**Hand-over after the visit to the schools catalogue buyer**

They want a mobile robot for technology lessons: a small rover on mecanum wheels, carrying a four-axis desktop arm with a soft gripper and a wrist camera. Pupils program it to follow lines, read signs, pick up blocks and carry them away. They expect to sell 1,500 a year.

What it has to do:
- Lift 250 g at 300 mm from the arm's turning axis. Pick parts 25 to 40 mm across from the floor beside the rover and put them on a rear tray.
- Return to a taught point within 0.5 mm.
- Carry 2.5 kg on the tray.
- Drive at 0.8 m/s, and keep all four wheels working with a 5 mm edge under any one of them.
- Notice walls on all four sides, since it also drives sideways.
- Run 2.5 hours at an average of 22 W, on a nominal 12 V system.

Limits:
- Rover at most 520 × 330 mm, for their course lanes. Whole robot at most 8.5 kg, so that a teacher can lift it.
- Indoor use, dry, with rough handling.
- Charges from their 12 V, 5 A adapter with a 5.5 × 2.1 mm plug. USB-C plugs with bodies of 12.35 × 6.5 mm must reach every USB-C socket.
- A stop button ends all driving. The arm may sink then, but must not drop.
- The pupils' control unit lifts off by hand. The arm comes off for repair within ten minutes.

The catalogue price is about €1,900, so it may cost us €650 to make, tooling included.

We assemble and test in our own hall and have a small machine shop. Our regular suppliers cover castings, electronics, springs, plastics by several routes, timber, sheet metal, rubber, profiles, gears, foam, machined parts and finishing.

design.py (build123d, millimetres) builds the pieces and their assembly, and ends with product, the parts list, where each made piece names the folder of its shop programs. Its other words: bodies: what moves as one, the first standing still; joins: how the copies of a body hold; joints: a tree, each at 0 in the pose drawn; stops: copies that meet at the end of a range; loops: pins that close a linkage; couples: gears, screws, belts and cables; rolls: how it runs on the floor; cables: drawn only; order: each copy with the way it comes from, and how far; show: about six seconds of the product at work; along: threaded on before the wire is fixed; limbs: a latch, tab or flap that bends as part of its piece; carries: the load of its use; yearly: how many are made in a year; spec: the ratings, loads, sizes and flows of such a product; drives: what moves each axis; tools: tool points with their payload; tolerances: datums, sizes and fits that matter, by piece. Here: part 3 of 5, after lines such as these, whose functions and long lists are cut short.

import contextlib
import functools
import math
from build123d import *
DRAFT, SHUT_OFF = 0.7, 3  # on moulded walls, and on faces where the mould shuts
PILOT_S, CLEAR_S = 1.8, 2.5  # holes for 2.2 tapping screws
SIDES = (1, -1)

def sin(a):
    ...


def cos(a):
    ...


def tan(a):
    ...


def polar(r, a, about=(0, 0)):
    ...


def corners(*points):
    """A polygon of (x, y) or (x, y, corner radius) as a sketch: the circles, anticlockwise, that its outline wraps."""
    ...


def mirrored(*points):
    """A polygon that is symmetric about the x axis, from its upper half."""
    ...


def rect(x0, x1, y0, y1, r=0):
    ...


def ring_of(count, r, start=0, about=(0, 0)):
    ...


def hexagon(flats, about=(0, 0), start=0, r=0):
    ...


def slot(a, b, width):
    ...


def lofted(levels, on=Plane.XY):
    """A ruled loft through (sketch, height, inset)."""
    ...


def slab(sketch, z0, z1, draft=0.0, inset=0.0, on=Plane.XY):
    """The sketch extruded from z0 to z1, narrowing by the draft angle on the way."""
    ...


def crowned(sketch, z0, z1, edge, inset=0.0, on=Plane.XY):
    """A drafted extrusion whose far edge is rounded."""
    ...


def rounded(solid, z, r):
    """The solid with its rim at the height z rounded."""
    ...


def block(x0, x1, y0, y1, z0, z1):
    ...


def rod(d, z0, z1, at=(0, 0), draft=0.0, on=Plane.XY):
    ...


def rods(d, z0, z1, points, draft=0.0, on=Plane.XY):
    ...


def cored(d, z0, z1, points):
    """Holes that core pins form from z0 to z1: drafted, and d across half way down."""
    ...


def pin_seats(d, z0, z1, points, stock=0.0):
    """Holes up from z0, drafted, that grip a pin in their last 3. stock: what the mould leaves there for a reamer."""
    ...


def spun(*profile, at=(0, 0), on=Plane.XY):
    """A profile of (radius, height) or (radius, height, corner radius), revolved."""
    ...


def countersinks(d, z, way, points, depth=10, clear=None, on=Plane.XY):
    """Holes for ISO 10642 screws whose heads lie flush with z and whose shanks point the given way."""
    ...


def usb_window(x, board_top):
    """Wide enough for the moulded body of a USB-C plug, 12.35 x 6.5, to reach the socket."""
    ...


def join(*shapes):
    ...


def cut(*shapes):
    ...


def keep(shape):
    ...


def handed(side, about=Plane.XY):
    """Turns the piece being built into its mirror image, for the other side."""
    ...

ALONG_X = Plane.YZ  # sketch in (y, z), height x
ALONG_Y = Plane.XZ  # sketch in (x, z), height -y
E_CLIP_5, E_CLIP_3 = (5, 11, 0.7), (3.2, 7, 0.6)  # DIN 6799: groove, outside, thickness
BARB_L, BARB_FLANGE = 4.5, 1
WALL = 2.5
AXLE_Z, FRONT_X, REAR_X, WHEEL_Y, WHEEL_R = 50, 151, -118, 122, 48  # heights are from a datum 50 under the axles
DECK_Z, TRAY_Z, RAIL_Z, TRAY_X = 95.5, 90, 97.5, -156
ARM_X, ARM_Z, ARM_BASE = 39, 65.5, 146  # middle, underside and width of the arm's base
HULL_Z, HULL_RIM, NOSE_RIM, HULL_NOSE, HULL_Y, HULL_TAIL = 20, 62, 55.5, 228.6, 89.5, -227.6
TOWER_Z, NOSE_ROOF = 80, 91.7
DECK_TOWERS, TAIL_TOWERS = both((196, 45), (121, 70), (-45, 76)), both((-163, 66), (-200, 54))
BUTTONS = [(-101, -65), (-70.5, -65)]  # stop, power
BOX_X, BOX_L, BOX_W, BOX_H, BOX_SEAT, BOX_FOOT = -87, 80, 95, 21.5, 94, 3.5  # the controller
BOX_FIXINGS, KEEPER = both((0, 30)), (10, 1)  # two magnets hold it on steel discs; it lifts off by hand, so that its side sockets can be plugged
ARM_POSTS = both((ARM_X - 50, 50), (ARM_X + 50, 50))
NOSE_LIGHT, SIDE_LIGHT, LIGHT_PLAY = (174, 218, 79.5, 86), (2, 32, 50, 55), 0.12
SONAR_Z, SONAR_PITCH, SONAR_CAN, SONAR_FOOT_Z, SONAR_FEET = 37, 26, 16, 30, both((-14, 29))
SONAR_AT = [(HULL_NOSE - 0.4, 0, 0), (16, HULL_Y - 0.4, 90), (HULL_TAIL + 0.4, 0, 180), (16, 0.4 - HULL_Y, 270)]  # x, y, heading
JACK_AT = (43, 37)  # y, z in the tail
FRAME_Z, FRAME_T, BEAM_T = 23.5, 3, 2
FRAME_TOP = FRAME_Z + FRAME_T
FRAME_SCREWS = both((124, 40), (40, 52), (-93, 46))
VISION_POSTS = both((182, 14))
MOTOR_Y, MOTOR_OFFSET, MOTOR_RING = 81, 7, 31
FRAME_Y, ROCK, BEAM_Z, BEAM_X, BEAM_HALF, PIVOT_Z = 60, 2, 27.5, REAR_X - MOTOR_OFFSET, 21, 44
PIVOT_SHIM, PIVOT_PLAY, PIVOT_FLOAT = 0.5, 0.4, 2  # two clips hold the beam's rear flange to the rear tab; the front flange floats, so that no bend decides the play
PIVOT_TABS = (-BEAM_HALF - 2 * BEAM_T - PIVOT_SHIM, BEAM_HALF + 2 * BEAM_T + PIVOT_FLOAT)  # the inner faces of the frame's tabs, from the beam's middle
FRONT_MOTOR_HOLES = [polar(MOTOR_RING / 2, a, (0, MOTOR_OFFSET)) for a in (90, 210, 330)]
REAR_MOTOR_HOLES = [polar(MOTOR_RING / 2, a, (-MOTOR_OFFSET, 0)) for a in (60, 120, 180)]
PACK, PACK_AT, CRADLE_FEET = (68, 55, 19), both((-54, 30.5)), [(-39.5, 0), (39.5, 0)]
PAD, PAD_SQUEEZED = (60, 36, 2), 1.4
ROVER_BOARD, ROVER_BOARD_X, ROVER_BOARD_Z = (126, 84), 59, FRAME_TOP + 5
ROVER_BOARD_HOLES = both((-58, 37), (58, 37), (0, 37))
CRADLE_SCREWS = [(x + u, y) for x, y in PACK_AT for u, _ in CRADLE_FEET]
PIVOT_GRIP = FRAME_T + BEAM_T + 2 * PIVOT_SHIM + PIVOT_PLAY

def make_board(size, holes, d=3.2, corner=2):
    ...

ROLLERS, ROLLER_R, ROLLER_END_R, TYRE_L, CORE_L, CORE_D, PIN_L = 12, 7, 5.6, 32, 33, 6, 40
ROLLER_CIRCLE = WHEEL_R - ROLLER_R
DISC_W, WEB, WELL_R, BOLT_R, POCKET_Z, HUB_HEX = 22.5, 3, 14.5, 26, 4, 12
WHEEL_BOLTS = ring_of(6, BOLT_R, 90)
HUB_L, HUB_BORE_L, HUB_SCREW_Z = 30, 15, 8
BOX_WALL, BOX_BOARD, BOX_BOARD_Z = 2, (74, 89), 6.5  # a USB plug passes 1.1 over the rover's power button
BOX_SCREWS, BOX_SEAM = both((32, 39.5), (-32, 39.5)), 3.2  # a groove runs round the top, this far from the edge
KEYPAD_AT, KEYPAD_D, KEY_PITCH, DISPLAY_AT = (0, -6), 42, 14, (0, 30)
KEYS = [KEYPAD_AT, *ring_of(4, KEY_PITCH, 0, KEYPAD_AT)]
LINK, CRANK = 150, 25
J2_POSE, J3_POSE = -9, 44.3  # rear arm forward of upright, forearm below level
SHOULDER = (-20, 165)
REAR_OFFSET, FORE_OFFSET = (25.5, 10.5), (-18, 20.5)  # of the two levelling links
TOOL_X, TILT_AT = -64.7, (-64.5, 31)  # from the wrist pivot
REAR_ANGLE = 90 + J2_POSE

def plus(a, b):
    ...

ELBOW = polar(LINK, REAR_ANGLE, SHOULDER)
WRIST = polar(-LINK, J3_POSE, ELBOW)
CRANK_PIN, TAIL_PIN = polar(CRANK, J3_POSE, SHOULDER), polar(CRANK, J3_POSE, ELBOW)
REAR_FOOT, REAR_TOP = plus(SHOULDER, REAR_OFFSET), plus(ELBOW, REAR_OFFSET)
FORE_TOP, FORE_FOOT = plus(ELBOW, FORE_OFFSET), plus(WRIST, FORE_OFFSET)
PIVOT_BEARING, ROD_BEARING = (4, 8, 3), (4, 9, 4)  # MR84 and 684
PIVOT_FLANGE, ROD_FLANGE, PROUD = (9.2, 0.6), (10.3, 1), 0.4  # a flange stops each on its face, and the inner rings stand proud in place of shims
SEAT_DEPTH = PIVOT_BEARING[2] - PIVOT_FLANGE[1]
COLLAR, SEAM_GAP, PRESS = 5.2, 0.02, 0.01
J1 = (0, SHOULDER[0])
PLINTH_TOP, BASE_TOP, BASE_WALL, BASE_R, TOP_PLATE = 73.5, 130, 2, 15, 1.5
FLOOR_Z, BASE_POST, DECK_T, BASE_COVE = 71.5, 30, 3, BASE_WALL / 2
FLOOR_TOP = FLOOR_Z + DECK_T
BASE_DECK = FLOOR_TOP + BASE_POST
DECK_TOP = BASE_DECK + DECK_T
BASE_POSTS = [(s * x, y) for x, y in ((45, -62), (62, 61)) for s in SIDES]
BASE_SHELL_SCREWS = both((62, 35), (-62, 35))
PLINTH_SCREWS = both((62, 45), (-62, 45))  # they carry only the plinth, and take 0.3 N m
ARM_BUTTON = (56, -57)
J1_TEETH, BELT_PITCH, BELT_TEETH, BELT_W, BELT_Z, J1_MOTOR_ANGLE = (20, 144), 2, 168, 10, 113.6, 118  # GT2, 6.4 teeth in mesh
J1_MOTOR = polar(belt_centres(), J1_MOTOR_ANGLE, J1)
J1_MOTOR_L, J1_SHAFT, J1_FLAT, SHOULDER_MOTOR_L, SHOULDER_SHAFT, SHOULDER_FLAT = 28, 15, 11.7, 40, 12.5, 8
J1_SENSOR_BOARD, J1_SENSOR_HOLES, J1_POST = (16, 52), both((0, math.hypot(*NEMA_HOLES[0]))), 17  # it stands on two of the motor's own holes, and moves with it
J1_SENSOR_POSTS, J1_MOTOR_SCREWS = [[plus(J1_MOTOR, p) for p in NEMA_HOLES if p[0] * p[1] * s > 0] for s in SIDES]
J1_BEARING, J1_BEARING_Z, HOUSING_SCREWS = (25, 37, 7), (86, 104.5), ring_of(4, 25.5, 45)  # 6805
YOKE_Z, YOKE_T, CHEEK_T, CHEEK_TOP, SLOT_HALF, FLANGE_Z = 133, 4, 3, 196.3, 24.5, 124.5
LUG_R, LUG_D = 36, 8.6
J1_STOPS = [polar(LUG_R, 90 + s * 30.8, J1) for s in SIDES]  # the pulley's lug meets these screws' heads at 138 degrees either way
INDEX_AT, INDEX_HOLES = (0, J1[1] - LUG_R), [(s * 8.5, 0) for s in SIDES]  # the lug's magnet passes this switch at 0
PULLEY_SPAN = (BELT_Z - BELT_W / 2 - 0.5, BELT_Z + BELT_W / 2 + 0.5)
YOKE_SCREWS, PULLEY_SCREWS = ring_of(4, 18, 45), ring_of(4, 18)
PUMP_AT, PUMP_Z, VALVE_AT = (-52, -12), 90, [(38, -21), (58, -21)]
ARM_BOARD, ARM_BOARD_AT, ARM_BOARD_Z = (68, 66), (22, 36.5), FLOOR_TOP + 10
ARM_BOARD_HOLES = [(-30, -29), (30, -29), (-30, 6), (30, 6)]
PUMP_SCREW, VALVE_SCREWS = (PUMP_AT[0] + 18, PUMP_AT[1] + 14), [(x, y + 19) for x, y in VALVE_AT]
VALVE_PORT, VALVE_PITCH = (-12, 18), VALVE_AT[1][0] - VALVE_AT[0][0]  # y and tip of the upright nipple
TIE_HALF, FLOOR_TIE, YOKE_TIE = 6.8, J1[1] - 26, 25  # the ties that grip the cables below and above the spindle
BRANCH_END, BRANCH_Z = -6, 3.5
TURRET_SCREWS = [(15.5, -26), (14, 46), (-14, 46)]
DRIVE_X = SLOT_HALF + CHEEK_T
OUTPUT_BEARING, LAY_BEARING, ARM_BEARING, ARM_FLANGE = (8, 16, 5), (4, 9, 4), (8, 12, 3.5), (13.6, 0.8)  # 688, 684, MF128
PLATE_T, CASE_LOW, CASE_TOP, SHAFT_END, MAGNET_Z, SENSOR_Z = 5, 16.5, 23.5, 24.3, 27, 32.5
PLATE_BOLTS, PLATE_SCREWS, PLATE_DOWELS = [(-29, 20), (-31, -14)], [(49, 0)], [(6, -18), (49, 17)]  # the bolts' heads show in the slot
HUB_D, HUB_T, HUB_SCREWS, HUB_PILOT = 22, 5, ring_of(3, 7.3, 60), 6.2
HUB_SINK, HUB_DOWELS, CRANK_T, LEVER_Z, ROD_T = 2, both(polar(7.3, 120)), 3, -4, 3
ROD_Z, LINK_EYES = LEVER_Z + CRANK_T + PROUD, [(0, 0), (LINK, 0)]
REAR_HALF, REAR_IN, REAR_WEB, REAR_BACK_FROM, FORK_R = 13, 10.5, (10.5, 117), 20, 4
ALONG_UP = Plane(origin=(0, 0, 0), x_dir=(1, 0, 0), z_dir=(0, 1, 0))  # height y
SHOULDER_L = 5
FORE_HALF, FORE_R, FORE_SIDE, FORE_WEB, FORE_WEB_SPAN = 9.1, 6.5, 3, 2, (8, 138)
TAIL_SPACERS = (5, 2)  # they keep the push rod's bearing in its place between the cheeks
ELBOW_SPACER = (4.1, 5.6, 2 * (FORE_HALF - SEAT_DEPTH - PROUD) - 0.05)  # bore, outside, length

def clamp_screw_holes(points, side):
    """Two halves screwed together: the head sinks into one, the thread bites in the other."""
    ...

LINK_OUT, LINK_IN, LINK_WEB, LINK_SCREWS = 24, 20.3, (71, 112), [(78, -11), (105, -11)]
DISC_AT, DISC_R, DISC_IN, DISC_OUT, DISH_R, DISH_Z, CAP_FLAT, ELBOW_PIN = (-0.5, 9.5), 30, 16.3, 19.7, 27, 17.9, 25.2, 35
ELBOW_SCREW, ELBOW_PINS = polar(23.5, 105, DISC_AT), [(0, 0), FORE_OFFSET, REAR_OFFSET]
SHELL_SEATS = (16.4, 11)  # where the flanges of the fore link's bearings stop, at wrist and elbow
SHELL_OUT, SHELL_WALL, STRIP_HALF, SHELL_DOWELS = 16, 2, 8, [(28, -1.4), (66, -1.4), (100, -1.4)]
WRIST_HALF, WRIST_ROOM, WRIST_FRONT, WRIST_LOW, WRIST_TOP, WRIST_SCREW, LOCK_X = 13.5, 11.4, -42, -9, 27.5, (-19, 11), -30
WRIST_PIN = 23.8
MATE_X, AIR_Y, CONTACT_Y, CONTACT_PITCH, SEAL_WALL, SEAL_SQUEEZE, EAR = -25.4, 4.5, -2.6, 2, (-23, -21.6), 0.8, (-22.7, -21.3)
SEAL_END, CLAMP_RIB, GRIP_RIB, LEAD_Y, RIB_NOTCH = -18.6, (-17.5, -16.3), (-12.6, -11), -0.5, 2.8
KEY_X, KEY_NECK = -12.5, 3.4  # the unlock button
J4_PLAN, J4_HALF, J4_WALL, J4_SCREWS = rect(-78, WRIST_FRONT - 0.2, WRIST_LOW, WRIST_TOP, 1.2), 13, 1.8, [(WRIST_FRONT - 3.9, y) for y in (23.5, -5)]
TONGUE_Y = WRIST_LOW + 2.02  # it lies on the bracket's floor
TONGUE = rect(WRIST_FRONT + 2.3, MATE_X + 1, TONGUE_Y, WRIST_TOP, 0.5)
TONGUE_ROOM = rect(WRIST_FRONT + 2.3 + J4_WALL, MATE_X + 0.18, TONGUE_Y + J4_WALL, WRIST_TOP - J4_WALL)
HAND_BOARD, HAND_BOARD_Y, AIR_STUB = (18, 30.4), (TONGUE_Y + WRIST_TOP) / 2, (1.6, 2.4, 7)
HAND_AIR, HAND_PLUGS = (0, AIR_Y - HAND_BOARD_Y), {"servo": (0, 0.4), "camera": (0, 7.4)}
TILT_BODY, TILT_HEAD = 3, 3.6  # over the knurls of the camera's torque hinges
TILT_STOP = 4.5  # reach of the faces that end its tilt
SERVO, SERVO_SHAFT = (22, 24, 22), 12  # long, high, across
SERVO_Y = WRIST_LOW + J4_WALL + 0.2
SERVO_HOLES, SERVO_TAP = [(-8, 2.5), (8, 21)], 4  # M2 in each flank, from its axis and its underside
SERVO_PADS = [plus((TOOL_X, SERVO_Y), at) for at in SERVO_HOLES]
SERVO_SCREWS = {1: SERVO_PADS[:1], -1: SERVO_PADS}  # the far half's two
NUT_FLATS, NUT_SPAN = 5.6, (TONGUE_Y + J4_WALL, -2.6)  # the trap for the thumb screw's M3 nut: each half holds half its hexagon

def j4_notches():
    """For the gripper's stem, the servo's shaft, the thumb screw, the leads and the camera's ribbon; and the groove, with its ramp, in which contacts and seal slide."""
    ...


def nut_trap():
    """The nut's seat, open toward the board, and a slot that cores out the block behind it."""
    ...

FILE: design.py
def make_j4_housing(side):
    half = block(-90, 0, -30, 50, SEAM_GAP, 20)
    rib = lambda x0, x1, y0, y1, top: slab(rect(x0, x1, y0, y1), top, SEAM_GAP + 2, 0.55)
    roof = SERVO_Y + SERVO[1] + 0.1
    with BuildPart() as housing:
        join(crowned(J4_PLAN, SEAM_GAP, J4_HALF, 0.9), slab(TONGUE, SEAM_GAP, 11, DRAFT), slab(rect(WRIST_FRONT - 1, WRIST_FRONT + 3, WRIST_LOW + 2.3, WRIST_TOP), SEAM_GAP, 5.8, DRAFT))
        join(rod(15, WRIST_LOW - 3, WRIST_LOW + 1, (TOOL_X, 0), on=ALONG_UP) & half, slab(slot(TILT_AT, plus(TILT_AT, (0, -3)), 6), SEAM_GAP, J4_HALF, DRAFT) & block(-90, 0, WRIST_TOP - 1, 50, 0, 20))
        join(slab(corners(TILT_AT, polar(TILT_STOP, 45, TILT_AT), (TILT_AT[0] + 6, WRIST_TOP - 1), (TILT_AT[0], WRIST_TOP - 1)), SEAM_GAP, 10, 0.55))  # ridge
        cut(slab(J4_PLAN, -1, J4_HALF - J4_WALL, DRAFT, J4_WALL), slab(TONGUE_ROOM, -1, 9.2, DRAFT))
        join(rods(6.6, SEAM_GAP, 12, J4_SCREWS, -0.55), rib(TOOL_X + 11.1, TOOL_X + 12.5, 9, roof + 1.4, 12), rib(-77, -71, roof, roof + 1.4, 12))
        join(slab(rect(LOCK_X - 4.3, MATE_X - 1.65, -6, NUT_SPAN[1] + 1.3), 10, SEAM_GAP, 0.55), rods(7, SERVO[2] / 2, 12, SERVO_PADS))
        cut(nut_trap(), countersinks(2, J4_HALF, -1, SERVO_SCREWS[side], 3, 2.2))
        join(block(MATE_X - 2.9, MATE_X - 1.65, TONGUE_Y + 1, WRIST_TOP - 1, 7.8, 10))  # the board bears on this
        cut(j4_notches())
        cut(pin_seats(TILT_BODY - 0.06, 0, J4_HALF, [TILT_AT]), clamp_screw_holes(J4_SCREWS, side))
        handed(side)
    return housing.part


def make_hand_board():
    return make_board(HAND_BOARD, [HAND_AIR], 2.5, 1)


def make_tilt_hinge():
    """The body, which grips its shaft."""
    with BuildPart() as body:
        join(spun((0, -8), (TILT_BODY / 2 - 0.3, -8), (TILT_BODY / 2, -7.7), (TILT_BODY / 2, 0), (0.74, 0), (0.74, -6), (0, -6)))
    return body.part


def make_tilt_hinge_shaft():
    with BuildPart() as shaft:
        join(spun((0, -5.9), (0.75, -5.9), (0.75, 0.5), (TILT_HEAD / 2, 0.5), (TILT_HEAD / 2, 2.5), (0, 2.5)))
    return shaft.part


def make_thumb_screw():
    with BuildPart() as screw:
        join(spun((0, -10), (1.2, -10), (1.5, -9.7), (1.5, 0), (3, 0), (3, 3), (6, 3), (6, 4.6), (0, 4.6)))
    return screw.part


def make_servo():
    """Hollow-shaft servo; its output points to -z, and the air enters by the nipple on top."""
    with BuildPart() as servo:
        join(slab(rect(-SERVO[2] / 2, SERVO[2] / 2, -SERVO[0] / 2, SERVO[0] / 2, 1.5), 0, SERVO[1]), rod(6, SERVO[1], SERVO[1] + 6), rod(2.4, 0, -7, (0, SERVO[1] + 3.5), on=ALONG_Y))
        cut(*[rods(2, s * SERVO[2] / 2, s * (SERVO[2] / 2 - SERVO_TAP), SERVO_HOLES, on=ALONG_X) for s in SIDES])
        cut(rod(6.06, 0, 20), rod(2.5, 20, SERVO[1] + 4.3), rod(1.6, 0, -7, (0, SERVO[1] + 3.5), on=ALONG_Y))
    return servo.part


def make_servo_shaft():
    with BuildPart() as shaft:
        join(spun((1.25, -SERVO_SHAFT), (2.8, -SERVO_SHAFT), (3, 0.2 - SERVO_SHAFT), (3, 19.9), (1.25, 19.9)))
        cut(block(2.5, 4, -3, 3, -11.3, -6.5))
    return shaft.part


# ---------------------------------------------------------------- gripper: z = 0 is the top of its three arms
STEM_Z, STEM_L, STEM_D, STEM_SCREW_Z, GRIP_DROP = 3.5, 18, 11.5, 16, 25
STEM_FLOOR = GRIP_DROP - SERVO_SHAFT - 1.2
STEM_PROFILE = [(4, STEM_Z), (STEM_D / 2, STEM_Z), (STEM_D / 2, STEM_Z + STEM_L - 0.4), (STEM_D / 2 - 0.4, STEM_Z + STEM_L), (3.3, STEM_Z + STEM_L), (3.02, STEM_Z + STEM_L - 0.3),
                (3.02, STEM_FLOOR), (1.25, STEM_FLOOR), (1.25, STEM_Z + 4.5), (4, STEM_Z + 4.5)]
FINGER_IN, FINGER_BACK, FINGER_OUT, FINGER_HALF, FINGER_TOP, FINGER_ROOT, FINGER_L = 12.4, 19, 26.5, 7, 3.6, 11, 46
FINGER_RIBS, FINGER_ANGLES, FINGER_DUCT, STAR_SEAM = (15.3, 22.3, 29.3, 36.3), (270, 30, 150), (13.6, 17.8, 6), -2.1
NECK, NECK_WALL, NECK_GAP, NECK_FLOOR, BEAD = rect(13.6, 23.8, -5.8, 5.8, 3), 1.4, 1.1, -9.7, (0.4, 1)  # each finger's neck is squeezed by a fifth between spigot and clamp
STAR_PEGS, AIR_R, CLAMP_SEAT, CLAMP_TOP = ring_of(3, 8.5, 60), 18.5, -9.2, -8


def make_stem():
    with BuildPart() as stem:
        join(spun(*STEM_PROFILE))
        cut(rod(3, 0, STEM_D / 2, (0, STEM_SCREW_Z), on=ALONG_X))
    return stem.part


def star(reach, half, waist):
    arm = [(reach, -half, 1), (reach, half, 1), (waist, half, 0.5), (*polar(math.hypot(waist, half), 120 - math.degrees(math.atan2(half, waist))), 0.5)]
    return corners(*[(x * cos(a) - y * sin(a), x * sin(a) + y * cos(a), r) for a in (0, 120, 240) for x, y, r in arm])


def make_gripper_plate():
    with BuildPart() as plate:
        join(slab(star(FINGER_OUT - 1.5, FINGER_HALF, 10), STAR_SEAM, 0), slab(star(13, 5.5, 6.5), 0, STEM_Z - 1.3), rod(7.97, 2, STEM_Z + 4.2, draft=0.55), spun((0, 2), (7.5, 2), (7.3, STEM_Z), (0, STEM_Z)))
        join(rods(1.8, STAR_SEAM, STAR_SEAM - 1.2, STAR_PEGS))
        cut(cored(2.5, 10, -3, [(0, 0)]), rod(11, STAR_SEAM, 0), [slab(slot((0, 0), polar(AIR_R, a), 2), -3, STAR_SEAM + 1) for a in (0, 120, 240)])  # air ways
    return plate.part


def three(*shapes):
    return [shape.rotate(Axis.Z, a) for shape in shapes for a in (0, 120, 240)]


def hub_plan():
    return star(FINGER_OUT - 1.5, FINGER_HALF, 12.2)


def make_manifold():
    spigot = lofted([(NECK, -3, NECK_GAP - 0.04), (NECK, NECK_FLOOR + 0.7, NECK_GAP + 0.02), (NECK, NECK_FLOOR, NECK_GAP + 0.45)])
    with BuildPart() as manifold:
        join(slab(hub_plan(), -FINGER_TOP, STAR_SEAM), three(spigot), rod(4.8, -3, CLAMP_TOP, draft=DRAFT), rod(4.4, STAR_SEAM, -1))  # only the rim shows
        cut(three(slab(NECK, NECK_FLOOR, -FINGER_TOP, DRAFT, NECK_GAP + 1.1)), rods(1.6, -5, 0, ring_of(3, AIR_R)), rods(2, -FINGER_TOP, 0, STAR_PEGS), cored(PILOT_S, CLAMP_TOP, -2, [(0, 0)]))
    return manifold.part


def clamp_pockets():
    return [*three(slab(NECK, -FINGER_TOP, -FINGER_ROOT, 0.55, -0.04), slab(NECK, -FINGER_TOP, -FINGER_TOP - BEAD[1], inset=-BEAD[0])),
            slab(hexagon(21.4, start=30, r=1), -FINGER_TOP, -9.6, DRAFT) - rod(7.4, CLAMP_TOP, -FINGER_ROOT, draft=-DRAFT)]


def make_finger_clamp():
    with BuildPart() as clamp:
        join(slab(hub_plan(), -FINGER_TOP, -FINGER_ROOT, 0.55))
        cut(clamp_pockets(), rod(4.6, -FINGER_ROOT, CLAMP_SEAT), rod(CLEAR_S, CLAMP_SEAT, 0))
    return clamp.part


def finger_room():
    """The neck opens straight into the first cell. Air blows the finger off its rounded core: the cells, 44 round, stretch the neck by 48 % and the duct by 40 %."""
    (near, far, half), tip, first = FINGER_DUCT, FINGER_OUT - 1.2, FINGER_RIBS[0]
    cells = [p for z in FINGER_RIBS for p in ((far, 1.8 - z, 0.5), (tip, 0.9 - z, 0.6), (tip, -0.9 - z, 0.6), (far, -1.8 - z, 0.5))]
    side = slab(corners((near, 1.8 - first, 0.5), (far, 1.8 - first), *cells[1:], (far, -40, 0.5), (near, -40, 0.5)), -FINGER_HALF, FINGER_HALF, on=ALONG_Y)
    return (side & slab(mirrored((tip + 0.1, half, 3.2), (near - 0.1, half, 1)), -FINGER_L, 0)) + slab(NECK, -first, 30, inset=NECK_WALL)


def make_finger():
    """Silicone of 55 Shore A; at 100 kPa it presses with 1.7 N at the tool point, so three hold 0.25 kg from a friction of 0.5; dry silicone has 0.8."""
    ribs = [p for z in FINGER_RIBS for p in ((FINGER_BACK, 2.9 - z), (FINGER_OUT, 2 - z, 0.8), (FINGER_OUT, -2 - z, 0.8), (FINGER_BACK, -2.9 - z))]
    profile = corners((FINGER_IN, -FINGER_ROOT), (FINGER_BACK, -FINGER_ROOT), *ribs, (FINGER_BACK, -40.5), (16.5, -FINGER_L, 1), (FINGER_IN, -FINGER_L, 1))
    with BuildPart() as finger:
        join(slab(profile, -FINGER_HALF, FINGER_HALF, on=ALONG_Y))
        keep(slab(mirrored((-1, FINGER_HALF + 1), (38, FINGER_HALF + 1), (FINGER_L + 1, 3.5, 3)), 0, 40, on=Plane(origin=(0, 0, 0), x_dir=(0, 0, -1), z_dir=(1, 0, 0))))
        join(slab(NECK, -FINGER_RIBS[0], -FINGER_TOP))  # it runs on through the first notch
        join(slab(NECK, -FINGER_TOP - BEAD[1], -FINGER_TOP, inset=-BEAD[0]))
        cut(finger_room())
    return finger.part


# ---------------------------------------------------------------- wrist camera: from the middle of its underside
CAMERA_AT, CAMERA_W, CAMERA_L, CAMERA_BACK, CAMERA_H, CAMERA_WALL, CAMERA_BOARD_Z = (-107.8, -8.5), 57, 43, 27, 18, 1.6, 4
CAMERA_SCREWS, CAMERA_LENS, BRACKET_SCREWS = [(23.8, 16.5), (-23.8, 16.5), (20, -16.8)], (0, -1), [(8.5, 9), (-8.5, 9)]
CAMERA_KEYS, CAMERA_USB, CAMERA_DISPLAY = (-18, -9.5), -8, (0, 3)
LID_GATE = CAMERA_BACK - CAMERA_WALL - 0.7
CAMERA_PIVOT, RAMP_FOOT = (TILT_AT[0] - CAMERA_AT[0], TILT_AT[1] - CAMERA_AT[1]), (-7, -2.3)


def camera_plan():
    half = [(CAMERA_W / 2, -CAMERA_L / 2, 3.5), (CAMERA_W / 2, CAMERA_L / 2, 3.5), (14, CAMERA_BACK, 3.5)]
    return corners(*half, *[(-x, y, r) for x, y, r in reversed(half)])


def camera_skin(t):
    return crowned(camera_plan(), -t, CAMERA_H - t, max(1.3 - t, 0.3), t)


def ribbon_slit(y0, y1):
    return slab(rect(-4.5, 4.5, 11.4, 12.6, 0.4), -y0, -y1, on=ALONG_Y)


def camera_ports():
    """Toward +x, -y and +y: the USB socket, two key tabs, the bracket's screws and the ribbon."""
    tab = lambda x: slab(slot((x, 4), (x, 8.5), 5.6), 19, 50, on=ALONG_Y).cut(slab(slot((x, 0), (x, 8.5), 3.6), 18, 51, on=ALONG_Y), block(x - 4, x + 4, -60, 0, 0, 3.2))
    return [[slab(usb_window(CAMERA_USB, CAMERA_BOARD_Z + 1.6), CAMERA_W / 2 - 2.5, 60, on=ALONG_X)], [tab(x) for x in CAMERA_KEYS],
            [*rods(PILOT_S, 6.5 - CAMERA_BACK, -60, BRACKET_SCREWS, on=ALONG_Y), ribbon_slit(CAMERA_BACK - 2.5, 60)]]


def make_camera_case():
    with BuildPart() as case:
        join(camera_skin(0))
        cut(camera_skin(CAMERA_WALL))
        join(rods(4.2, CAMERA_BOARD_Z + 1.6, CAMERA_H - 1, CAMERA_SCREWS, -0.55), [slab(rect(x - 2, x + 2, CAMERA_BACK - 5, CAMERA_BACK - 1), 6.5, CAMERA_H - 1, -DRAFT) for x, _ in BRACKET_SCREWS])
        cut(cored(PILOT_S, CAMERA_BOARD_Z, 14, CAMERA_SCREWS), slab(rect(-20, 20, CAMERA_DISPLAY[1] - 13, CAMERA_DISPLAY[1] + 13, 1), 14, 20), *camera_ports())
    return case.part

def make_camera_lid():
    with BuildPart() as lid:
        join(slab(camera_plan(), 0, CAMERA_WALL, inset=CAMERA_WALL + 0.2), spun((0, 1), (12.6, 1), (12.6, 0), (11.6, 0, CAMERA_WALL / 2), (11.4, -7.5, 0.8), (0, -7.5), at=CAMERA_LENS))
        join([boss & slab(camera_plan(), 0, 5, inset=CAMERA_WALL + 0.2) for boss in rods(6.6, 1, CAMERA_BOARD_Z, CAMERA_SCREWS)])
        cut(block(-20, 20, LID_GATE, CAMERA_BACK, 0, CAMERA_WALL))  # room for the gate
        cut(rounded(rod(20, 2, -6, CAMERA_LENS, DRAFT), -6, CAMERA_WALL / 2), rod(8, -9, 0, CAMERA_LENS), rods(4.4, 0, 2, CAMERA_SCREWS), rods(CLEAR_S, 0, 5, CAMERA_SCREWS))
    return lid.part


def make_camera_module():
    with BuildPart() as module:
        join(slab(rect(-26.3, 26.3, -19.3, 19.3, 2), 0, 1.6), rod(14, -9, 0, CAMERA_LENS), block(19.5, 26.3, CAMERA_USB - 4.5, CAMERA_USB + 4.5, 1.6, 5), [block(x - 2, x + 2, -19.3, -16.3, 1.6, 5) for x in CAMERA_KEYS])
        cut(rods(CLEAR_S, 0, 2, CAMERA_SCREWS), block(20.5, 27, CAMERA_USB - 3.9, CAMERA_USB + 3.9, 2.1, 4.5))
    return module.part


def bracket_plan(t):
    half, flare = J4_HALF + 2.3, 40 * tan(DRAFT)
    return slab(corners((-half, CAMERA_BACK, 3), (half, CAMERA_BACK, 3), (half + flare, CAMERA_BACK + 40), (-half - flare, CAMERA_BACK + 40)), -30, 70, inset=t)


RAMP_ENDS = plus(CAMERA_PIVOT, RAMP_FOOT), polar(TILT_STOP, 135, CAMERA_PIVOT)  # foot, tip
BRACKET_TOP = (CAMERA_BACK - 1, CAMERA_PIVOT[1] - 2.8)
BRACKET_SIDE = [(CAMERA_BACK - 1, 0, 0), (CAMERA_BACK + 3.5, 0.2, 0), (*CAMERA_PIVOT, 3.3), (*RAMP_ENDS[1], 0), (*RAMP_ENDS[0], 0), (*BRACKET_TOP, 0)]


def make_camera_bracket():
    back, (y, z), (foot, tip) = CAMERA_BACK, CAMERA_PIVOT, RAMP_ENDS
    with BuildPart() as bracket:
        join(slab(BRACKET_SIDE, -20, 20, on=ALONG_X))
        keep(bracket_plan(0))
        cut(bracket_plan(2))
        ramp = corners(foot, (y - 3.5, foot[1] + 0.1), (y - 3.5, z), polar(1, 135, CAMERA_PIVOT), tip)  # its upper edge meets the housing's ridge when the camera looks ahead
        join(slab(ramp, -14.5, 14.5, on=ALONG_X) - rod(7, -15, 15, CAMERA_PIVOT, on=ALONG_X))
        cut(rod(TILT_HEAD - 0.06, -20, 20, CAMERA_PIVOT, on=ALONG_X), rods(CLEAR_S, 1 - back, -back - 3, BRACKET_SCREWS, on=ALONG_Y), rods(4.5, -back - 0.9, -back - 3, BRACKET_SCREWS, on=ALONG_Y), ribbon_slit(back - 1, back + 3))
    return bracket.part


# ---------------------------------------------------------------- assembly: where each copy sits, what it moves with, and how it goes in
PLACES, BODIES, JOINS, STEPS = {}, {"chassis": []}, [], [[]]
X, Y, Z = Vector(1, 0, 0), Vector(0, 1, 0), Vector(0, 0, 1)
WORLD, FLIP, ORIGIN = Location(), Rot(180, 0, 0), [(0, 0)]
ON_FLOOR = Pos(0, 0, WHEEL_R - AXLE_Z)


def numbers(vector):
    return [round(v, 3) + 0.0 for v in vector]


def spot(frame, *point):
    return (frame * Pos(*point)).position


def standing(point):
    """A point of the drawing, measured from the floor."""
    return numbers(spot(ON_FLOOR, *point))


def heading(frame, way):
    return (frame * Pos(way)).position - frame.position


def facing(origin, z_dir, x_dir=X):
    return Plane(origin=origin, x_dir=x_dir, z_dir=z_dir).location


def seats(frame, z, points=ORIGIN, up=1):
    """Places at the height z of a frame, upright or turned over."""
    return [frame * Pos(*at, z) * (WORLD if up > 0 else FLIP) for at in points]


def register(name, body, place):
    PLACES.setdefault(name, []).append(ON_FLOOR * place)
    BODIES.setdefault(body, []).append(f"{name}-{len(PLACES[name])}")
    return BODIES[body][-1]


def step(copies, frame, *moves, **words):
    """The copies leave their place by these moves, given in the frame's own directions."""
    moves = [heading(frame, move) for move in moves]
    way = {"path": [numbers(m) for m in moves]} if len(moves) > 1 else {"from": numbers(moves[0].normalized()), "travel": round(moves[0].length, 1)} if moves else {}
    STEPS[-1].append({"put": copies, **way, **words})


def put(name, body, place, *moves, to=None, **words):
    """One copy; to: what it is joined to, and how."""
    copy = register(name, body, place)
    step([copy], place, *moves, **words)
    JOINS.extend([copy, other, to[-1]] for other in (to or ())[:-1])
    return copy


def put_all(name, body, places, travel=30):
    """Copies that come in side by side, along their own z."""
    copies = [register(name, body, place) for place in places]
    step(copies, places[0], Z * travel)
    return copies


def put_unit(parts, *moves, to=None):
    """The (name, body, place) of parts that come as one."""
    copies = [register(*part) for part in parts]
    step(copies, parts[0][2], *moves)
    JOINS.extend([copies[0], other, to[-1]] for other in (to or ())[:-1])
    return copies


def put_bearing(kind, outer, inner, place, travel, seat):
    return put_unit([(f"{kind} outer ring", outer, place), (f"{kind} inner ring", inner, place)], Z * travel, to=(seat, "press"))


@contextlib.contextmanager
def group(name, *moves, frame=WORLD):
    """Built aside, then put in as one."""
    STEPS.append([])
    yield
    STEPS[-2].append({"group": name, "steps": STEPS.pop()})
    step(["@" + name], frame, *moves)


JOINTS, COUPLES, LOOPS, DRIVES, ROLLING, KEY_LIMBS = [], [], [], [], [], []


def hinge(name, on, moves, at, axis, **words):
    JOINTS.append({"name": name, "type": "hinge", "on": on, "moves": moves, "at": standing(at), "axis": numbers(axis), **words})


WHEELS = {"front right wheel": (FRONT_X, -1, -1), "front left wheel": (FRONT_X, 1, 1), "rear right wheel": (REAR_X, -1, 1), "rear left wheel": (REAR_X, 1, -1)}  # x, side, hand
ROVER_AT = Pos(ROVER_BOARD_X, 0, ROVER_BOARD_Z)
HAND, SIDE_NAME = {1: "right-hand", -1: "left-hand"}, {1: "left", -1: "right"}


def fit_wheel_motors(axle, body, t, holes, towards):
    for wheel, (x, side, _) in WHEELS.items():
        if x == axle:
            face = (x, side * MOTOR_Y, AXLE_Z)
            parts = put_unit([("Wheel motor", body, facing(face, Y * side, towards * side)), ("Wheel motor shaft", wheel, facing(face, Y * side))], Z * -22, (Y * -60 if axle == FRONT_X else X * side * 60))
            put_all(f"Button screw M3x{t + 3}", body, [facing((x + u, side * (MOTOR_Y + t), AXLE_Z + v), Y * side) for u, v in holes])
            hinge(wheel, body, wheel, face, Y)
            DRIVES.append({"joint": wheel, "by": parts, "rated": 0.18, "peak": 0.65, "speed": 1200})


def fit_hull():
    put("Hull", "chassis", WORLD)
    for x, y, angle in SONAR_AT:
        frame = Pos(x, y) * Rot(0, 0, angle)
        put_unit([(name, "chassis", frame * Pos(0, 0, SONAR_Z)) for name in ("Sonar", "Sonar mesh")], X * -4, Z * 60)
        put("Sonar holder", "chassis", frame * Pos(0, 0, SONAR_FOOT_Z), Z * 60)
        put_all("Tapping screw 2.2x6.5", "chassis", seats(frame, SONAR_FOOT_Z + 2, SONAR_FEET), 60)
    put("Charging socket", "chassis", facing((HULL_TAIL + 0.5, *JACK_AT), -X, Z), Z * 20)
    put("Socket nut", "chassis", facing((HULL_TAIL + WALL + 0.3, *JACK_AT), X, Y), Z * 11.5, Y * 50)
    with group("running gear", Z * 90):
        frame_plate = put("Frame", "chassis", Pos(0, 0, FRAME_Z))
        fit_wheel_motors(FRONT_X, "chassis", FRAME_T, FRONT_MOTOR_HOLES, X)
        with group("rear axle", Z * 50):
            put("Rocking beam", "rear axle", Pos(BEAM_X, 0, BEAM_Z))
            fit_wheel_motors(REAR_X, "rear axle", BEAM_T, REAR_MOTOR_HOLES, Z)
        pivot = facing((BEAM_X, 0, PIVOT_Z), X, -Z)
        tab = pivot * Pos(0, 0, PIVOT_TABS[0] - FRAME_T)
        for z in (FRAME_T, FRAME_T + PIVOT_SHIM + BEAM_T):
            put("Pivot shim", "chassis", tab * Pos(0, 0, z), X * -30)
        put("Pivot pin", "chassis", tab, Z * -70)
        for z in (-E_CLIP_5[2], PIVOT_GRIP):
            put("E-clip", "chassis", tab * Pos(0, 0, z), X * -30)
        hinge("rock", "chassis", "rear axle", pivot.position, X, range=[-ROCK, ROCK], holds_by="load", lifted=True)
        for at in PACK_AT:
            put("Battery pad", "chassis", Pos(*at, FRAME_TOP), Z * 40, to=(frame_plate, "glue"))
            put("Battery pack", "chassis", Pos(*at, FRAME_TOP + PAD_SQUEEZED), Z * 40)
            put("Battery cradle", "chassis", Pos(*at, FRAME_TOP), Z * 40)
        put_all("Button screw M3x6", "chassis", seats(WORLD, FRAME_TOP + 2.5, CRADLE_SCREWS))
        put_all("Spacer 5", "chassis", seats(ROVER_AT, -5, ROVER_BOARD_HOLES))
        put("Rover board", "chassis", ROVER_AT, Z * 40)
        put_all("Button screw M3x10", "chassis", seats(ROVER_AT, 1.6, ROVER_BOARD_HOLES))
    put_all("Countersunk screw M3x8", "chassis", seats(WORLD, HULL_Z, FRAME_SCREWS, -1))
    put("Vision module", "chassis", Pos(0, 0, NOSE_RIM), Z * 40)
    put_all("Tapping screw 2.9x9.5", "chassis", seats(WORLD, NOSE_RIM + 1.6, VISION_POSTS))


BOX = Pos(BOX_X, 0, BOX_SEAT + BOX_FOOT)


def fit_deck():
    put("Tail shell", "chassis", WORLD, Z * 70)
    with group("deck", Z * 70):
        shell = put("Deck shell", "chassis", WORLD)
        for side in SIDES:
            guide = put(f"Nose light guide {SIDE_NAME[side]}", "chassis", WORLD, Y * side * -8, Z * -60, to=(shell, "glue"))
            put(f"Nose LED strip {SIDE_NAME[side]}", "chassis", WORLD, Y * side * -8, Z * -60, to=(guide, "glue"))
            flank = Pos((1 - side) * sum(SIDE_LIGHT[:2]) / 2, 0) * Rot(0, 0, 90 - 90 * side)
            guide = put("Side light guide", "chassis", flank, Y * -8, Z * -30, to=(shell, "glue"))
            put("Side LED strip", "chassis", flank, Y * -8, Z * -30, to=(guide, "glue"))
        for at, name in zip(BUTTONS, ("Stop button", "Power button")):
            put_unit([(part, "chassis", Pos(*at, DECK_Z)) for part in (name, name + " cap")], Z * 30)
        put_all("Button nut", "chassis", seats(WORLD, DECK_Z - WALL, BUTTONS, -1), 60)
        keepers = [put("Keeper disc", "chassis", at, Z * 20, to=(shell, "glue")) for at in seats(BOX, -BOX_FOOT, BOX_FIXINGS)]
        with group("controller", Z * 20):
            case = put("Controller case", "chassis", BOX)
            put("Controller display", "chassis", BOX * Pos(*DISPLAY_AT, BOX_H - BOX_WALL), Z * -30, to=(case, "glue"))
            keypad = put("Keypad", "chassis", BOX, Z * -30)
            for k, (x, y) in enumerate(KEYS, 1):  # each key's peg goes straight down onto its switch
                KEY_LIMBS.append({"name": f"key {k}", "of": keypad, "box": [[x - 4, y - 4, BOX_BOARD_Z + 6], [x + 4, y + 4, BOX_H - 3.4]], "at": standing(spot(BOX, x - 4, y, BOX_H - 3.4)), "axis": [0, 1, 0], "range": [0, 7]})
            put("Controller board", "chassis", BOX * Pos(0, 0, BOX_BOARD_Z), Z * -20)
            floor = put("Controller floor", "chassis", BOX, Z * -20)
            put_all("Tapping screw 2.2x16", "chassis", seats(BOX, 0, BOX_SCREWS, -1))
            for at, keeper in zip(seats(BOX, KEEPER[1] - BOX_FOOT, BOX_FIXINGS), keepers):
                JOINS.append([put("Disc magnet", "chassis", at, Z * -10, to=(floor, "glue")), keeper, "magnet"])
    put_all("Tapping screw 2.9x9.5", "chassis", seats(WORLD, TOWER_Z - WALL, DECK_TOWERS + TAIL_TOWERS, -1), 75)


def fit_wheels():
    for wheel, (x, side, hand) in WHEELS.items():
        frame, tyres = facing((x, side * WHEEL_Y, AXLE_Z), Y * side), []
        hub = frame * Pos(0, 0, -WEB - HUB_L)
        put("Wheel hub", wheel, hub, Z * 30)
        put("Set screw M4x4", wheel, hub * facing((0, 6.5, HUB_SCREW_Z), Y), Z * 10)
        with group(wheel, Z * 40, frame=frame):
            put(f"Wheel disc {HAND[hand]}", wheel, frame * FLIP)
            for k in range(ROLLERS):
                roller, name = frame * Rot(0, 0, 360 * k / ROLLERS) * facing((ROLLER_CIRCLE, 0, 0), (0, hand, 1)), f"{wheel} roller {k + 1}"
                with group(name, X * 25, frame=roller):
                    core = put("Roller core", name, roller)
                    tyre = put("Tyre", name, roller, Z * 40, to=(core, "overmould"))
                put("Roller pin", wheel, roller * Pos(0, 0, -PIN_L / 2), Z * 50)
                hinge(name, wheel, name, roller.position, heading(roller, Z))
                tyres.append(tyre)
            disc = put(f"Wheel disc {HAND[hand]}", wheel, frame, Z * 30)
            put_all("Nut M3", wheel, [at * Rot(0, 0, 30) for at in seats(frame, -POCKET_Z, WHEEL_BOLTS, -1)])
            put_all("Pan screw M3x12", wheel, seats(frame, POCKET_Z, WHEEL_BOLTS), 40)
        put_all("Washer M4", wheel, seats(frame, WEB))
        put_all("Button screw M4x16", wheel, seats(frame, WEB + 0.8), 40)
        put("Hub cap", wheel, frame, Z * 20, to=(disc, "press"))
        ROLLING.append([wheel, *tyres])


BASE, COLUMN, MOTOR_1 = Pos(ARM_X, 0), Pos(ARM_X, J1[1]), Pos(ARM_X + J1_MOTOR[0], J1_MOTOR[1])
J1_SENSOR, INDEX = MOTOR_1 * Pos(0, 0, DECK_TOP + J1_POST + 1.6) * Rot(0, 0, -45) * FLIP, BASE * Pos(*INDEX_AT, BASE_DECK) * FLIP
PUMP = facing((ARM_X + PUMP_AT[0], PUMP_AT[1], PUMP_Z), -Y)
BRANCH = BASE * Pos(VALVE_AT[0][0], VALVE_AT[0][1] + VALVE_PORT[0], FLOOR_TOP + VALVE_PORT[1])


def fit_base_floor():
    """Pump, valves and board come out from below on this plate."""
    plate = put("Floor plate", "chassis", BASE * Pos(0, 0, FLOOR_Z))
    put_all("Arm standoff", "chassis", seats(WORLD, FLOOR_Z, ARM_POSTS, -1), 20)
    put_all("Countersunk screw M4x10", "chassis", seats(WORLD, FLOOR_TOP, ARM_POSTS))
    with group("pump", Z * 50):
        pump = put("Air pump", "chassis", PUMP)
        put("Pump clip", "chassis", PUMP * Pos(0, 0, PUMP_AT[1] - PUMP_SCREW[1]), Z * -30, to=(pump, "clamp"))
    valves = put_all("Air valve", "chassis", seats(BASE, FLOOR_TOP, VALVE_AT), 40)
    put_all("Button screw M3x5", "chassis", seats(BASE, FLOOR_TOP + 2, [PUMP_SCREW, *VALVE_SCREWS]), 40)
    branch = put("Air branch", "chassis", BRANCH, Z * 20, to=(*valves, "press"))
    put("Tube connector", "chassis", BRANCH * facing((BRANCH_END - BARB_FLANGE / 2, 0, BRANCH_Z), X, Z), Z * -10, to=(branch, "press"))
    board = BASE * Pos(*ARM_BOARD_AT, ARM_BOARD_Z)
    put_all("Spacer 10", "chassis", seats(board, -10, ARM_BOARD_HOLES), 40)
    put("Arm board", "chassis", board, Z * 40)
    put_all("Button screw M3x16", "chassis", seats(board, 1.6, ARM_BOARD_HOLES), 40)
    put("Cable tie", "chassis", BASE * Pos(0, FLOOR_TIE, FLOOR_TOP) * Rot(0, 0, 180), to=(plate, "tie"), in_place="tied")


def fit_base():
    put("Deck plate", "chassis", BASE * Pos(0, 0, BASE_DECK))
    housing = put("Bearing housing", "chassis", COLUMN, Z * -30)
    put_all("Button screw M3x6", "chassis", seats(COLUMN, DECK_TOP, HOUSING_SCREWS))
    put_all("Cap screw M3x4", "chassis", seats(BASE, DECK_TOP, J1_STOPS))
    put("Index switch", "chassis", INDEX, Z * 20)
    put_all("Button screw M3x6", "chassis", seats(INDEX, 3, INDEX_HOLES))
    put_bearing("J1 bearing", "chassis", "turntable", COLUMN * Pos(0, 0, J1_BEARING_Z[0]), -20, housing)
    put("Bearing spacer", "turntable", COLUMN * Pos(0, 0, J1_BEARING_Z[0] + J1_BEARING[2]), Z * 30)
    upper = put_bearing("J1 bearing", "chassis", "turntable", COLUMN * Pos(0, 0, J1_BEARING_Z[1]), 20, housing)
    with group("spindle", Z * 45):
        put("Spindle", "turntable", COLUMN, to=(upper[1], "press"))
        pulley = put("J1 pulley", "turntable", COLUMN, Z * -55)
        put_all("Button screw M3x8", "turntable", seats(COLUMN, FLANGE_Z - 2.5, PULLEY_SCREWS, -1), 50)
        put("Disc magnet", "turntable", COLUMN * Pos(0, -LUG_R, PULLEY_SPAN[0]), Z * -10, to=(pulley, "glue"))  # its south face toward the index switch
    put("Locknut", "turntable", COLUMN * Pos(0, 0, J1_BEARING_Z[0] - 5.5), Z * -20)
    face = MOTOR_1 * Pos(0, 0, BASE_DECK)
    motor = put_unit([("J1 stepper", "chassis", face * Rot(0, 0, 90)), ("J1 stepper shaft", "J1 rotor", face)], Z * -20)
    put_all("Button screw M3x6", "chassis", seats(BASE, DECK_TOP, J1_MOTOR_SCREWS))
    put_all("Sensor post", "chassis", seats(BASE, DECK_TOP, J1_SENSOR_POSTS))
    pinion = put("Motor pulley", "J1 rotor", MOTOR_1 * Pos(0, 0, BELT_Z), Z * 20, to=(motor[1], "glue"))
    belt = put("Belt", "chassis", COLUMN * Pos(0, 0, BELT_Z) * Rot(0, 0, J1_MOTOR_ANGLE), in_place="wound")
    put("Sensor magnet", "J1 rotor", face * Pos(0, 0, J1_SHAFT), Z * 20, to=(motor[1], "glue"))
    put("J1 sensor board", "chassis", J1_SENSOR, Z * -20)
    put_all("Button screw M3x5", "chassis", seats(J1_SENSOR, 0, J1_SENSOR_HOLES, -1))
    put_all("Base post", "chassis", seats(BASE, FLOOR_TOP, BASE_POSTS), -30)
    put_all("Button screw M4x10", "chassis", seats(BASE, DECK_TOP, BASE_POSTS))
    shell = put("Base shell", "chassis", BASE, Z * 70)
    put_all("Tapping screw 2.9x9.5", "chassis", seats(BASE, BASE_DECK, BASE_SHELL_SCREWS, -1), 45)
    put("Top plate", "chassis", BASE * Pos(0, 0, BASE_TOP - TOP_PLATE), Z * 20, to=(shell, "glue"))
    put_unit([(name, "chassis", BASE * Pos(*ARM_BUTTON, BASE_TOP - TOP_PLATE)) for name in ("Standby button", "Standby button cap")], Z * 25, to=(shell, "press"))  # its own barbs hold it
    yoke = put("Yoke", "turntable", COLUMN * Pos(0, 0, YOKE_Z), Z * 20)
    put_all("Button screw M3x10", "turntable", seats(COLUMN, YOKE_Z + YOKE_T, YOKE_SCREWS), 70)
    for side in SIDES:  # both plates are screwed on with a mandrel through their bearing seats; then the dowel holes are reamed through plate and cheek
        shoulder, outside = link(SHOULDER), DRIVE_X + PLATE_T
        PLATES[side] = put("Bearing plate", "turntable", shoulder * Pos(0, 0, side * (DRIVE_X + PLATE_T / 2) - PLATE_T / 2), Z * side * 20)
        put_all("Button screw M3x8", "turntable", seats(shoulder, side * outside, PLATE_SCREWS, side))
        put_all("Countersunk screw M3x12", "turntable", seats(shoulder, side * SLOT_HALF, PLATE_BOLTS, -side), 15)
        put_all("Nut M3", "turntable", seats(shoulder, side * outside, PLATE_BOLTS, side))
        for at in seats(shoulder, side * SLOT_HALF, PLATE_DOWELS, side):
            put("Dowel 3x8", "turntable", at, Z * 20, to=(yoke, PLATES[side], "press"))
    put("Turntable housing", "turntable", COLUMN, Z * 80)
    put_all("Button screw M3x5", "turntable", seats(COLUMN, YOKE_Z + YOKE_T + 2, TURRET_SCREWS), 70)
    hinge("J1", "chassis", "turntable", spot(COLUMN, 0, 0, BASE_TOP), Z, range=[-135, 135])  # the index switch gives its zero, and checks the motor's sensor at each pass
    hinge("J1 rotor", "chassis", "J1 rotor", face.position, Z)
    COUPLES.append({"follows": "J1 rotor", "drive": "J1", "between": [pinion, pulley], "belt": belt})
    DRIVES.append({"joint": "J1", "by": motor, "rated": 1.0, "peak": 1.7, "speed": 300})


def close_base():
    """Last of all, when the leads and the tube hang through the spindle: they are plugged in with the floor plate in the hand, and tied."""
    put("Cable tie", "turntable", COLUMN * Pos(0, YOKE_TIE, YOKE_Z + YOKE_T), to=("Yoke-1", "tie"), in_place="tied")
    with group("base floor", Z * -50):
        fit_base_floor()
    put_all("Button screw M4x10", "chassis", seats(BASE, FLOOR_Z, BASE_POSTS, -1))  # metal on metal, from the deck plate down to the rover's frame
    put("Plinth", "chassis", BASE, Z * -60)
    put_all("Countersunk screw M3x12", "chassis", seats(BASE, ARM_Z, PLINTH_SCREWS, -1))


PLATES = {}


def link(at, angle=0):
    """A frame in the arm's plane, with z across the arm."""
    return facing((ARM_X, *at), X, Y) * Rot(0, 0, angle)


def mirror_seat(frame, side, z, at=(0, 0)):
    """At the height z on either side of a link's middle plane, with its own z outward."""
    return seats(frame, side * z, [at], side)[0]


REAR_ARM_AT, CRANK_AT, FOREARM_AT = link(SHOULDER, REAR_ANGLE), link(SHOULDER, J3_POSE), link(WRIST, J3_POSE)
REAR_LINK_AT, ROD_AT, SHELL_AT = link(REAR_FOOT, REAR_ANGLE), link(CRANK_PIN, REAR_ANGLE), link(FORE_FOOT, J3_POSE)
ELBOW_AT, WRIST_AT, HALF_NAME = link(ELBOW), link(WRIST), {1: "near", -1: "far"}


def put_link_bearing(outer, inner, frame, side, face, at, seat):
    """Pressed in until its flange lies on the face."""
    return put_bearing("Link bearing", outer, inner, mirror_seat(frame, side, face - SEAT_DEPTH, at), 10, seat)


def fit_linkage():
    """The wrist lead and the air tube are laid in as the shells close; the sleeve is slit, and wraps round them."""
    with group("rear arm"):
        arm = put("Rear arm", "rear arm", REAR_ARM_AT)
        for side in SIDES:
            put_link_bearing("rear arm", "elbow plate", REAR_ARM_AT, side, REAR_HALF, (LINK, 0), arm)
        put_bearing("Arm bearing", "rear arm", "crank", mirror_seat(REAR_ARM_AT, -1, REAR_HALF + ARM_FLANGE[1] - ARM_BEARING[2]), 10, arm)
        hub = put("Drive hub", "rear arm", REAR_ARM_AT * Pos(0, 0, REAR_HALF), Z * 10)
        for at in seats(REAR_ARM_AT, REAR_HALF + HUB_T - 8, HUB_DOWELS):
            put("Dowel 2.5x8", "rear arm", at, Z * 15, to=(hub, "press"))
        for at in seats(REAR_ARM_AT, REAR_IN - 2, HUB_SCREWS):
            put("Nut M2.5", "rear arm", at, Z * -4, X * -30)
        put_all("Button screw M2.5x8", "rear arm", seats(REAR_ARM_AT, REAR_HALF + HUB_T - HUB_SINK, HUB_SCREWS))
    with group("crank and rod", Y * -60, frame=REAR_ARM_AT):
        put("Crank", "crank", CRANK_AT * Pos(0, 0, LEVER_Z))
        hub = put("Drive hub", "crank", CRANK_AT * Pos(0, 0, LEVER_Z) * FLIP, Z * 10)
        for at in seats(CRANK_AT, LEVER_Z - HUB_T, HUB_DOWELS):
            put("Dowel 2.5x8", "crank", at, Z * -15, to=(hub, "press"))
        put_all("Button screw M2.5x6", "crank", seats(CRANK_AT, LEVER_Z - HUB_T + HUB_SINK, HUB_SCREWS, -1))
        with group("push rod", X * 20):
            push_rod = put("Push rod", "push rod", ROD_AT * Pos(0, 0, ROD_Z))
            for at, body in zip(LINK_EYES, ("crank", "forearm")):
                put_bearing("Rod bearing", "push rod", body, ROD_AT * Pos(*at, ROD_Z), 10, push_rod)
        put("Shoulder screw", "crank", CRANK_AT * Pos(CRANK, 0, LEVER_Z + CRANK_T + SHOULDER_L), Z * 15)
    with group("forearm", Z * 60):
        forearm = put("Forearm", "forearm", FOREARM_AT)
        for side in SIDES:
            put_link_bearing("forearm", "wrist", FOREARM_AT, side, FORE_HALF, (0, 0), forearm)
            put_link_bearing("forearm", "elbow plate", FOREARM_AT, side, FORE_HALF, (LINK, 0), forearm)
            if side > 0:
                put("Elbow spacer", "elbow plate", FOREARM_AT * Pos(LINK, 0, -ELBOW_SPACER[2] / 2), Z * -25)
    tail = link(TAIL_PIN, J3_POSE)
    for length, z in zip(TAIL_SPACERS, (ROD_Z - PROUD - TAIL_SPACERS[0], ROD_Z + ROD_BEARING[2] + PROUD)):
        put(f"Tail spacer {length}", "forearm", tail * Pos(0, 0, z), X * 20)
    put("Link pin 4x18", "forearm", tail * Pos(0, 0, -9), Z * 30, to=(forearm, "press"))
    elbow_pin = put("Link pin 4x35", "elbow plate", ELBOW_AT * Pos(0, 0, -ELBOW_PIN / 2), Z * 40)
    put("Wrist pin", "wrist", WRIST_AT * Pos(0, 0, -WRIST_PIN / 2), Z * 30)
    brackets = [put("Wrist bracket far", "wrist", WRIST_AT, Z * -20)]
    put("Wrist contacts", "wrist", WRIST_AT, Z * 30)
    air = WRIST_AT * facing((0, AIR_Y, 0), X, Z)
    with group("air seal", X * 20, frame=air):
        seal = put("Air seal", "wrist", air)
        put("Tube connector", "wrist", air * Pos(0, 0, SEAL_END + BARB_FLANGE / 2), Z * 10, to=(seal, "press"))
    put_unit([(name, "wrist", WRIST_AT * facing((KEY_X, WRIST_LOW, 0), -Y, Z)) for name in ("Unlock button", "Unlock button cap")], X * 20)
    brackets.append(put("Wrist bracket near", "wrist", WRIST_AT, Z * 20))
    for side in SIDES:
        put_all("Washer M2.5", "wrist", seats(WRIST_AT, side * 12, up=side))
        put_all("Button screw M2.5x5", "wrist", seats(WRIST_AT, side * 12.5, up=side))
    put_all("Tapping screw 2.2x9.5", "wrist", seats(WRIST_AT, 3, [WRIST_SCREW]))
    put("Link pin 4x35", "wrist", link(FORE_FOOT) * Pos(0, 0, -ELBOW_PIN / 2), Z * 40, to=(*brackets, "press"))
    shells = []
    for side in (-1, 1):
        with group(f"{HALF_NAME[side]} fore shell", X * side * 30):
            shells.append(put(f"Fore shell {HALF_NAME[side]}", "fore link", SHELL_AT))
            for at, body, face in zip(LINK_EYES, ("wrist", "elbow plate"), SHELL_SEATS):
                put_link_bearing("fore link", body, SHELL_AT, side, face, at, shells[-1])
            put("Joint cap 18", "fore link", mirror_seat(SHELL_AT, side, 17.6), Z * 10, to=(shells[-1], "glue"))
        if side < 0:
            dowels = put_all("Grooved pin 3x20", "fore link", seats(SHELL_AT, -10, SHELL_DOWELS), 40)
            put("Cable cover", "fore link", SHELL_AT, Z * 40)
            top_pin = put("Link pin 4x35", "elbow plate", link(FORE_TOP) * Pos(0, 0, -ELBOW_PIN / 2), Z * 40)
            put("Elbow barrel", "elbow plate", link(FORE_TOP), Z * 40)
    JOINS.extend([dowel, shell, "press"] for dowel in dowels for shell in shells)
    plates = {}
    for side in SIDES:
        plates[side] = put(f"Elbow plate {HALF_NAME[side]}", "elbow plate", ELBOW_AT, Z * side * 30, to=(elbow_pin, top_pin, "press"))
        put("Grooved pin 4x10", "elbow plate", mirror_seat(ELBOW_AT, side, LINK_OUT - 10, REAR_OFFSET), Z * 20, to=(plates[side], "press"))
    put_all("Tapping screw 2.2x9.5", "elbow plate", seats(ELBOW_AT, 3, [ELBOW_SCREW]))
    towards = math.degrees(math.atan2(REAR_OFFSET[1] - DISC_AT[1], REAR_OFFSET[0] - DISC_AT[0]))
    for side in SIDES:
        put("Elbow cap", "elbow plate", mirror_seat(link(plus(ELBOW, DISC_AT), towards), side, DISH_Z), Z * 15, to=(plates[side], "glue"))
        with group(f"{HALF_NAME[side]} rear link", X * side * 40):
            half = put(f"Rear link {HALF_NAME[side]}", "rear link", REAR_LINK_AT)
            for x, body in ((0, "turntable"), (LINK, "elbow plate")):
                put_bearing("Pivot bearing", "rear link", body, mirror_seat(REAR_LINK_AT, side, LINK_OUT - 3, (x, 0)), 10, half)
            put("Joint cap 20", "rear link", mirror_seat(REAR_LINK_AT, side, LINK_OUT + 0.3, (LINK, 0)), Z * 10, to=(half, "glue"))
    put_all("Tapping screw 2.2x9.5", "rear link", seats(REAR_LINK_AT, 3, LINK_SCREWS), 40)
    point = lambda at: (ARM_X, *at)
    hinge("J2", "turntable", "rear arm", point(SHOULDER), X, range=[0, 80 - J2_POSE])
    hinge("J3", "turntable", "crank", point(SHOULDER), X, range=[round(-10 - J3_POSE, 1), round(85 - J3_POSE, 1)], after={"J2": 35 - J2_POSE})
    for name, on, moves, at in (("elbow", "rear arm", "forearm", ELBOW), ("crank pin", "crank", "push rod", CRANK_PIN), ("rear link foot", "turntable", "rear link", REAR_FOOT),
                                ("elbow plate", "rear arm", "elbow plate", ELBOW), ("fore link top", "elbow plate", "fore link", FORE_TOP), ("wrist", "forearm", "wrist", WRIST)):
        hinge(name, on, moves, point(at), X)
    for pair, at in ((("push rod", "forearm"), TAIL_PIN), (("rear link", "elbow plate"), REAR_TOP), (("fore link", "wrist"), FORE_FOOT)):
        LOOPS.append({"between": list(pair), "at": standing(point(at)), "axis": [1, 0, 0]})


def gearbox(side):
    return facing((ARM_X + side * DRIVE_X, *SHOULDER), X * side, Y)
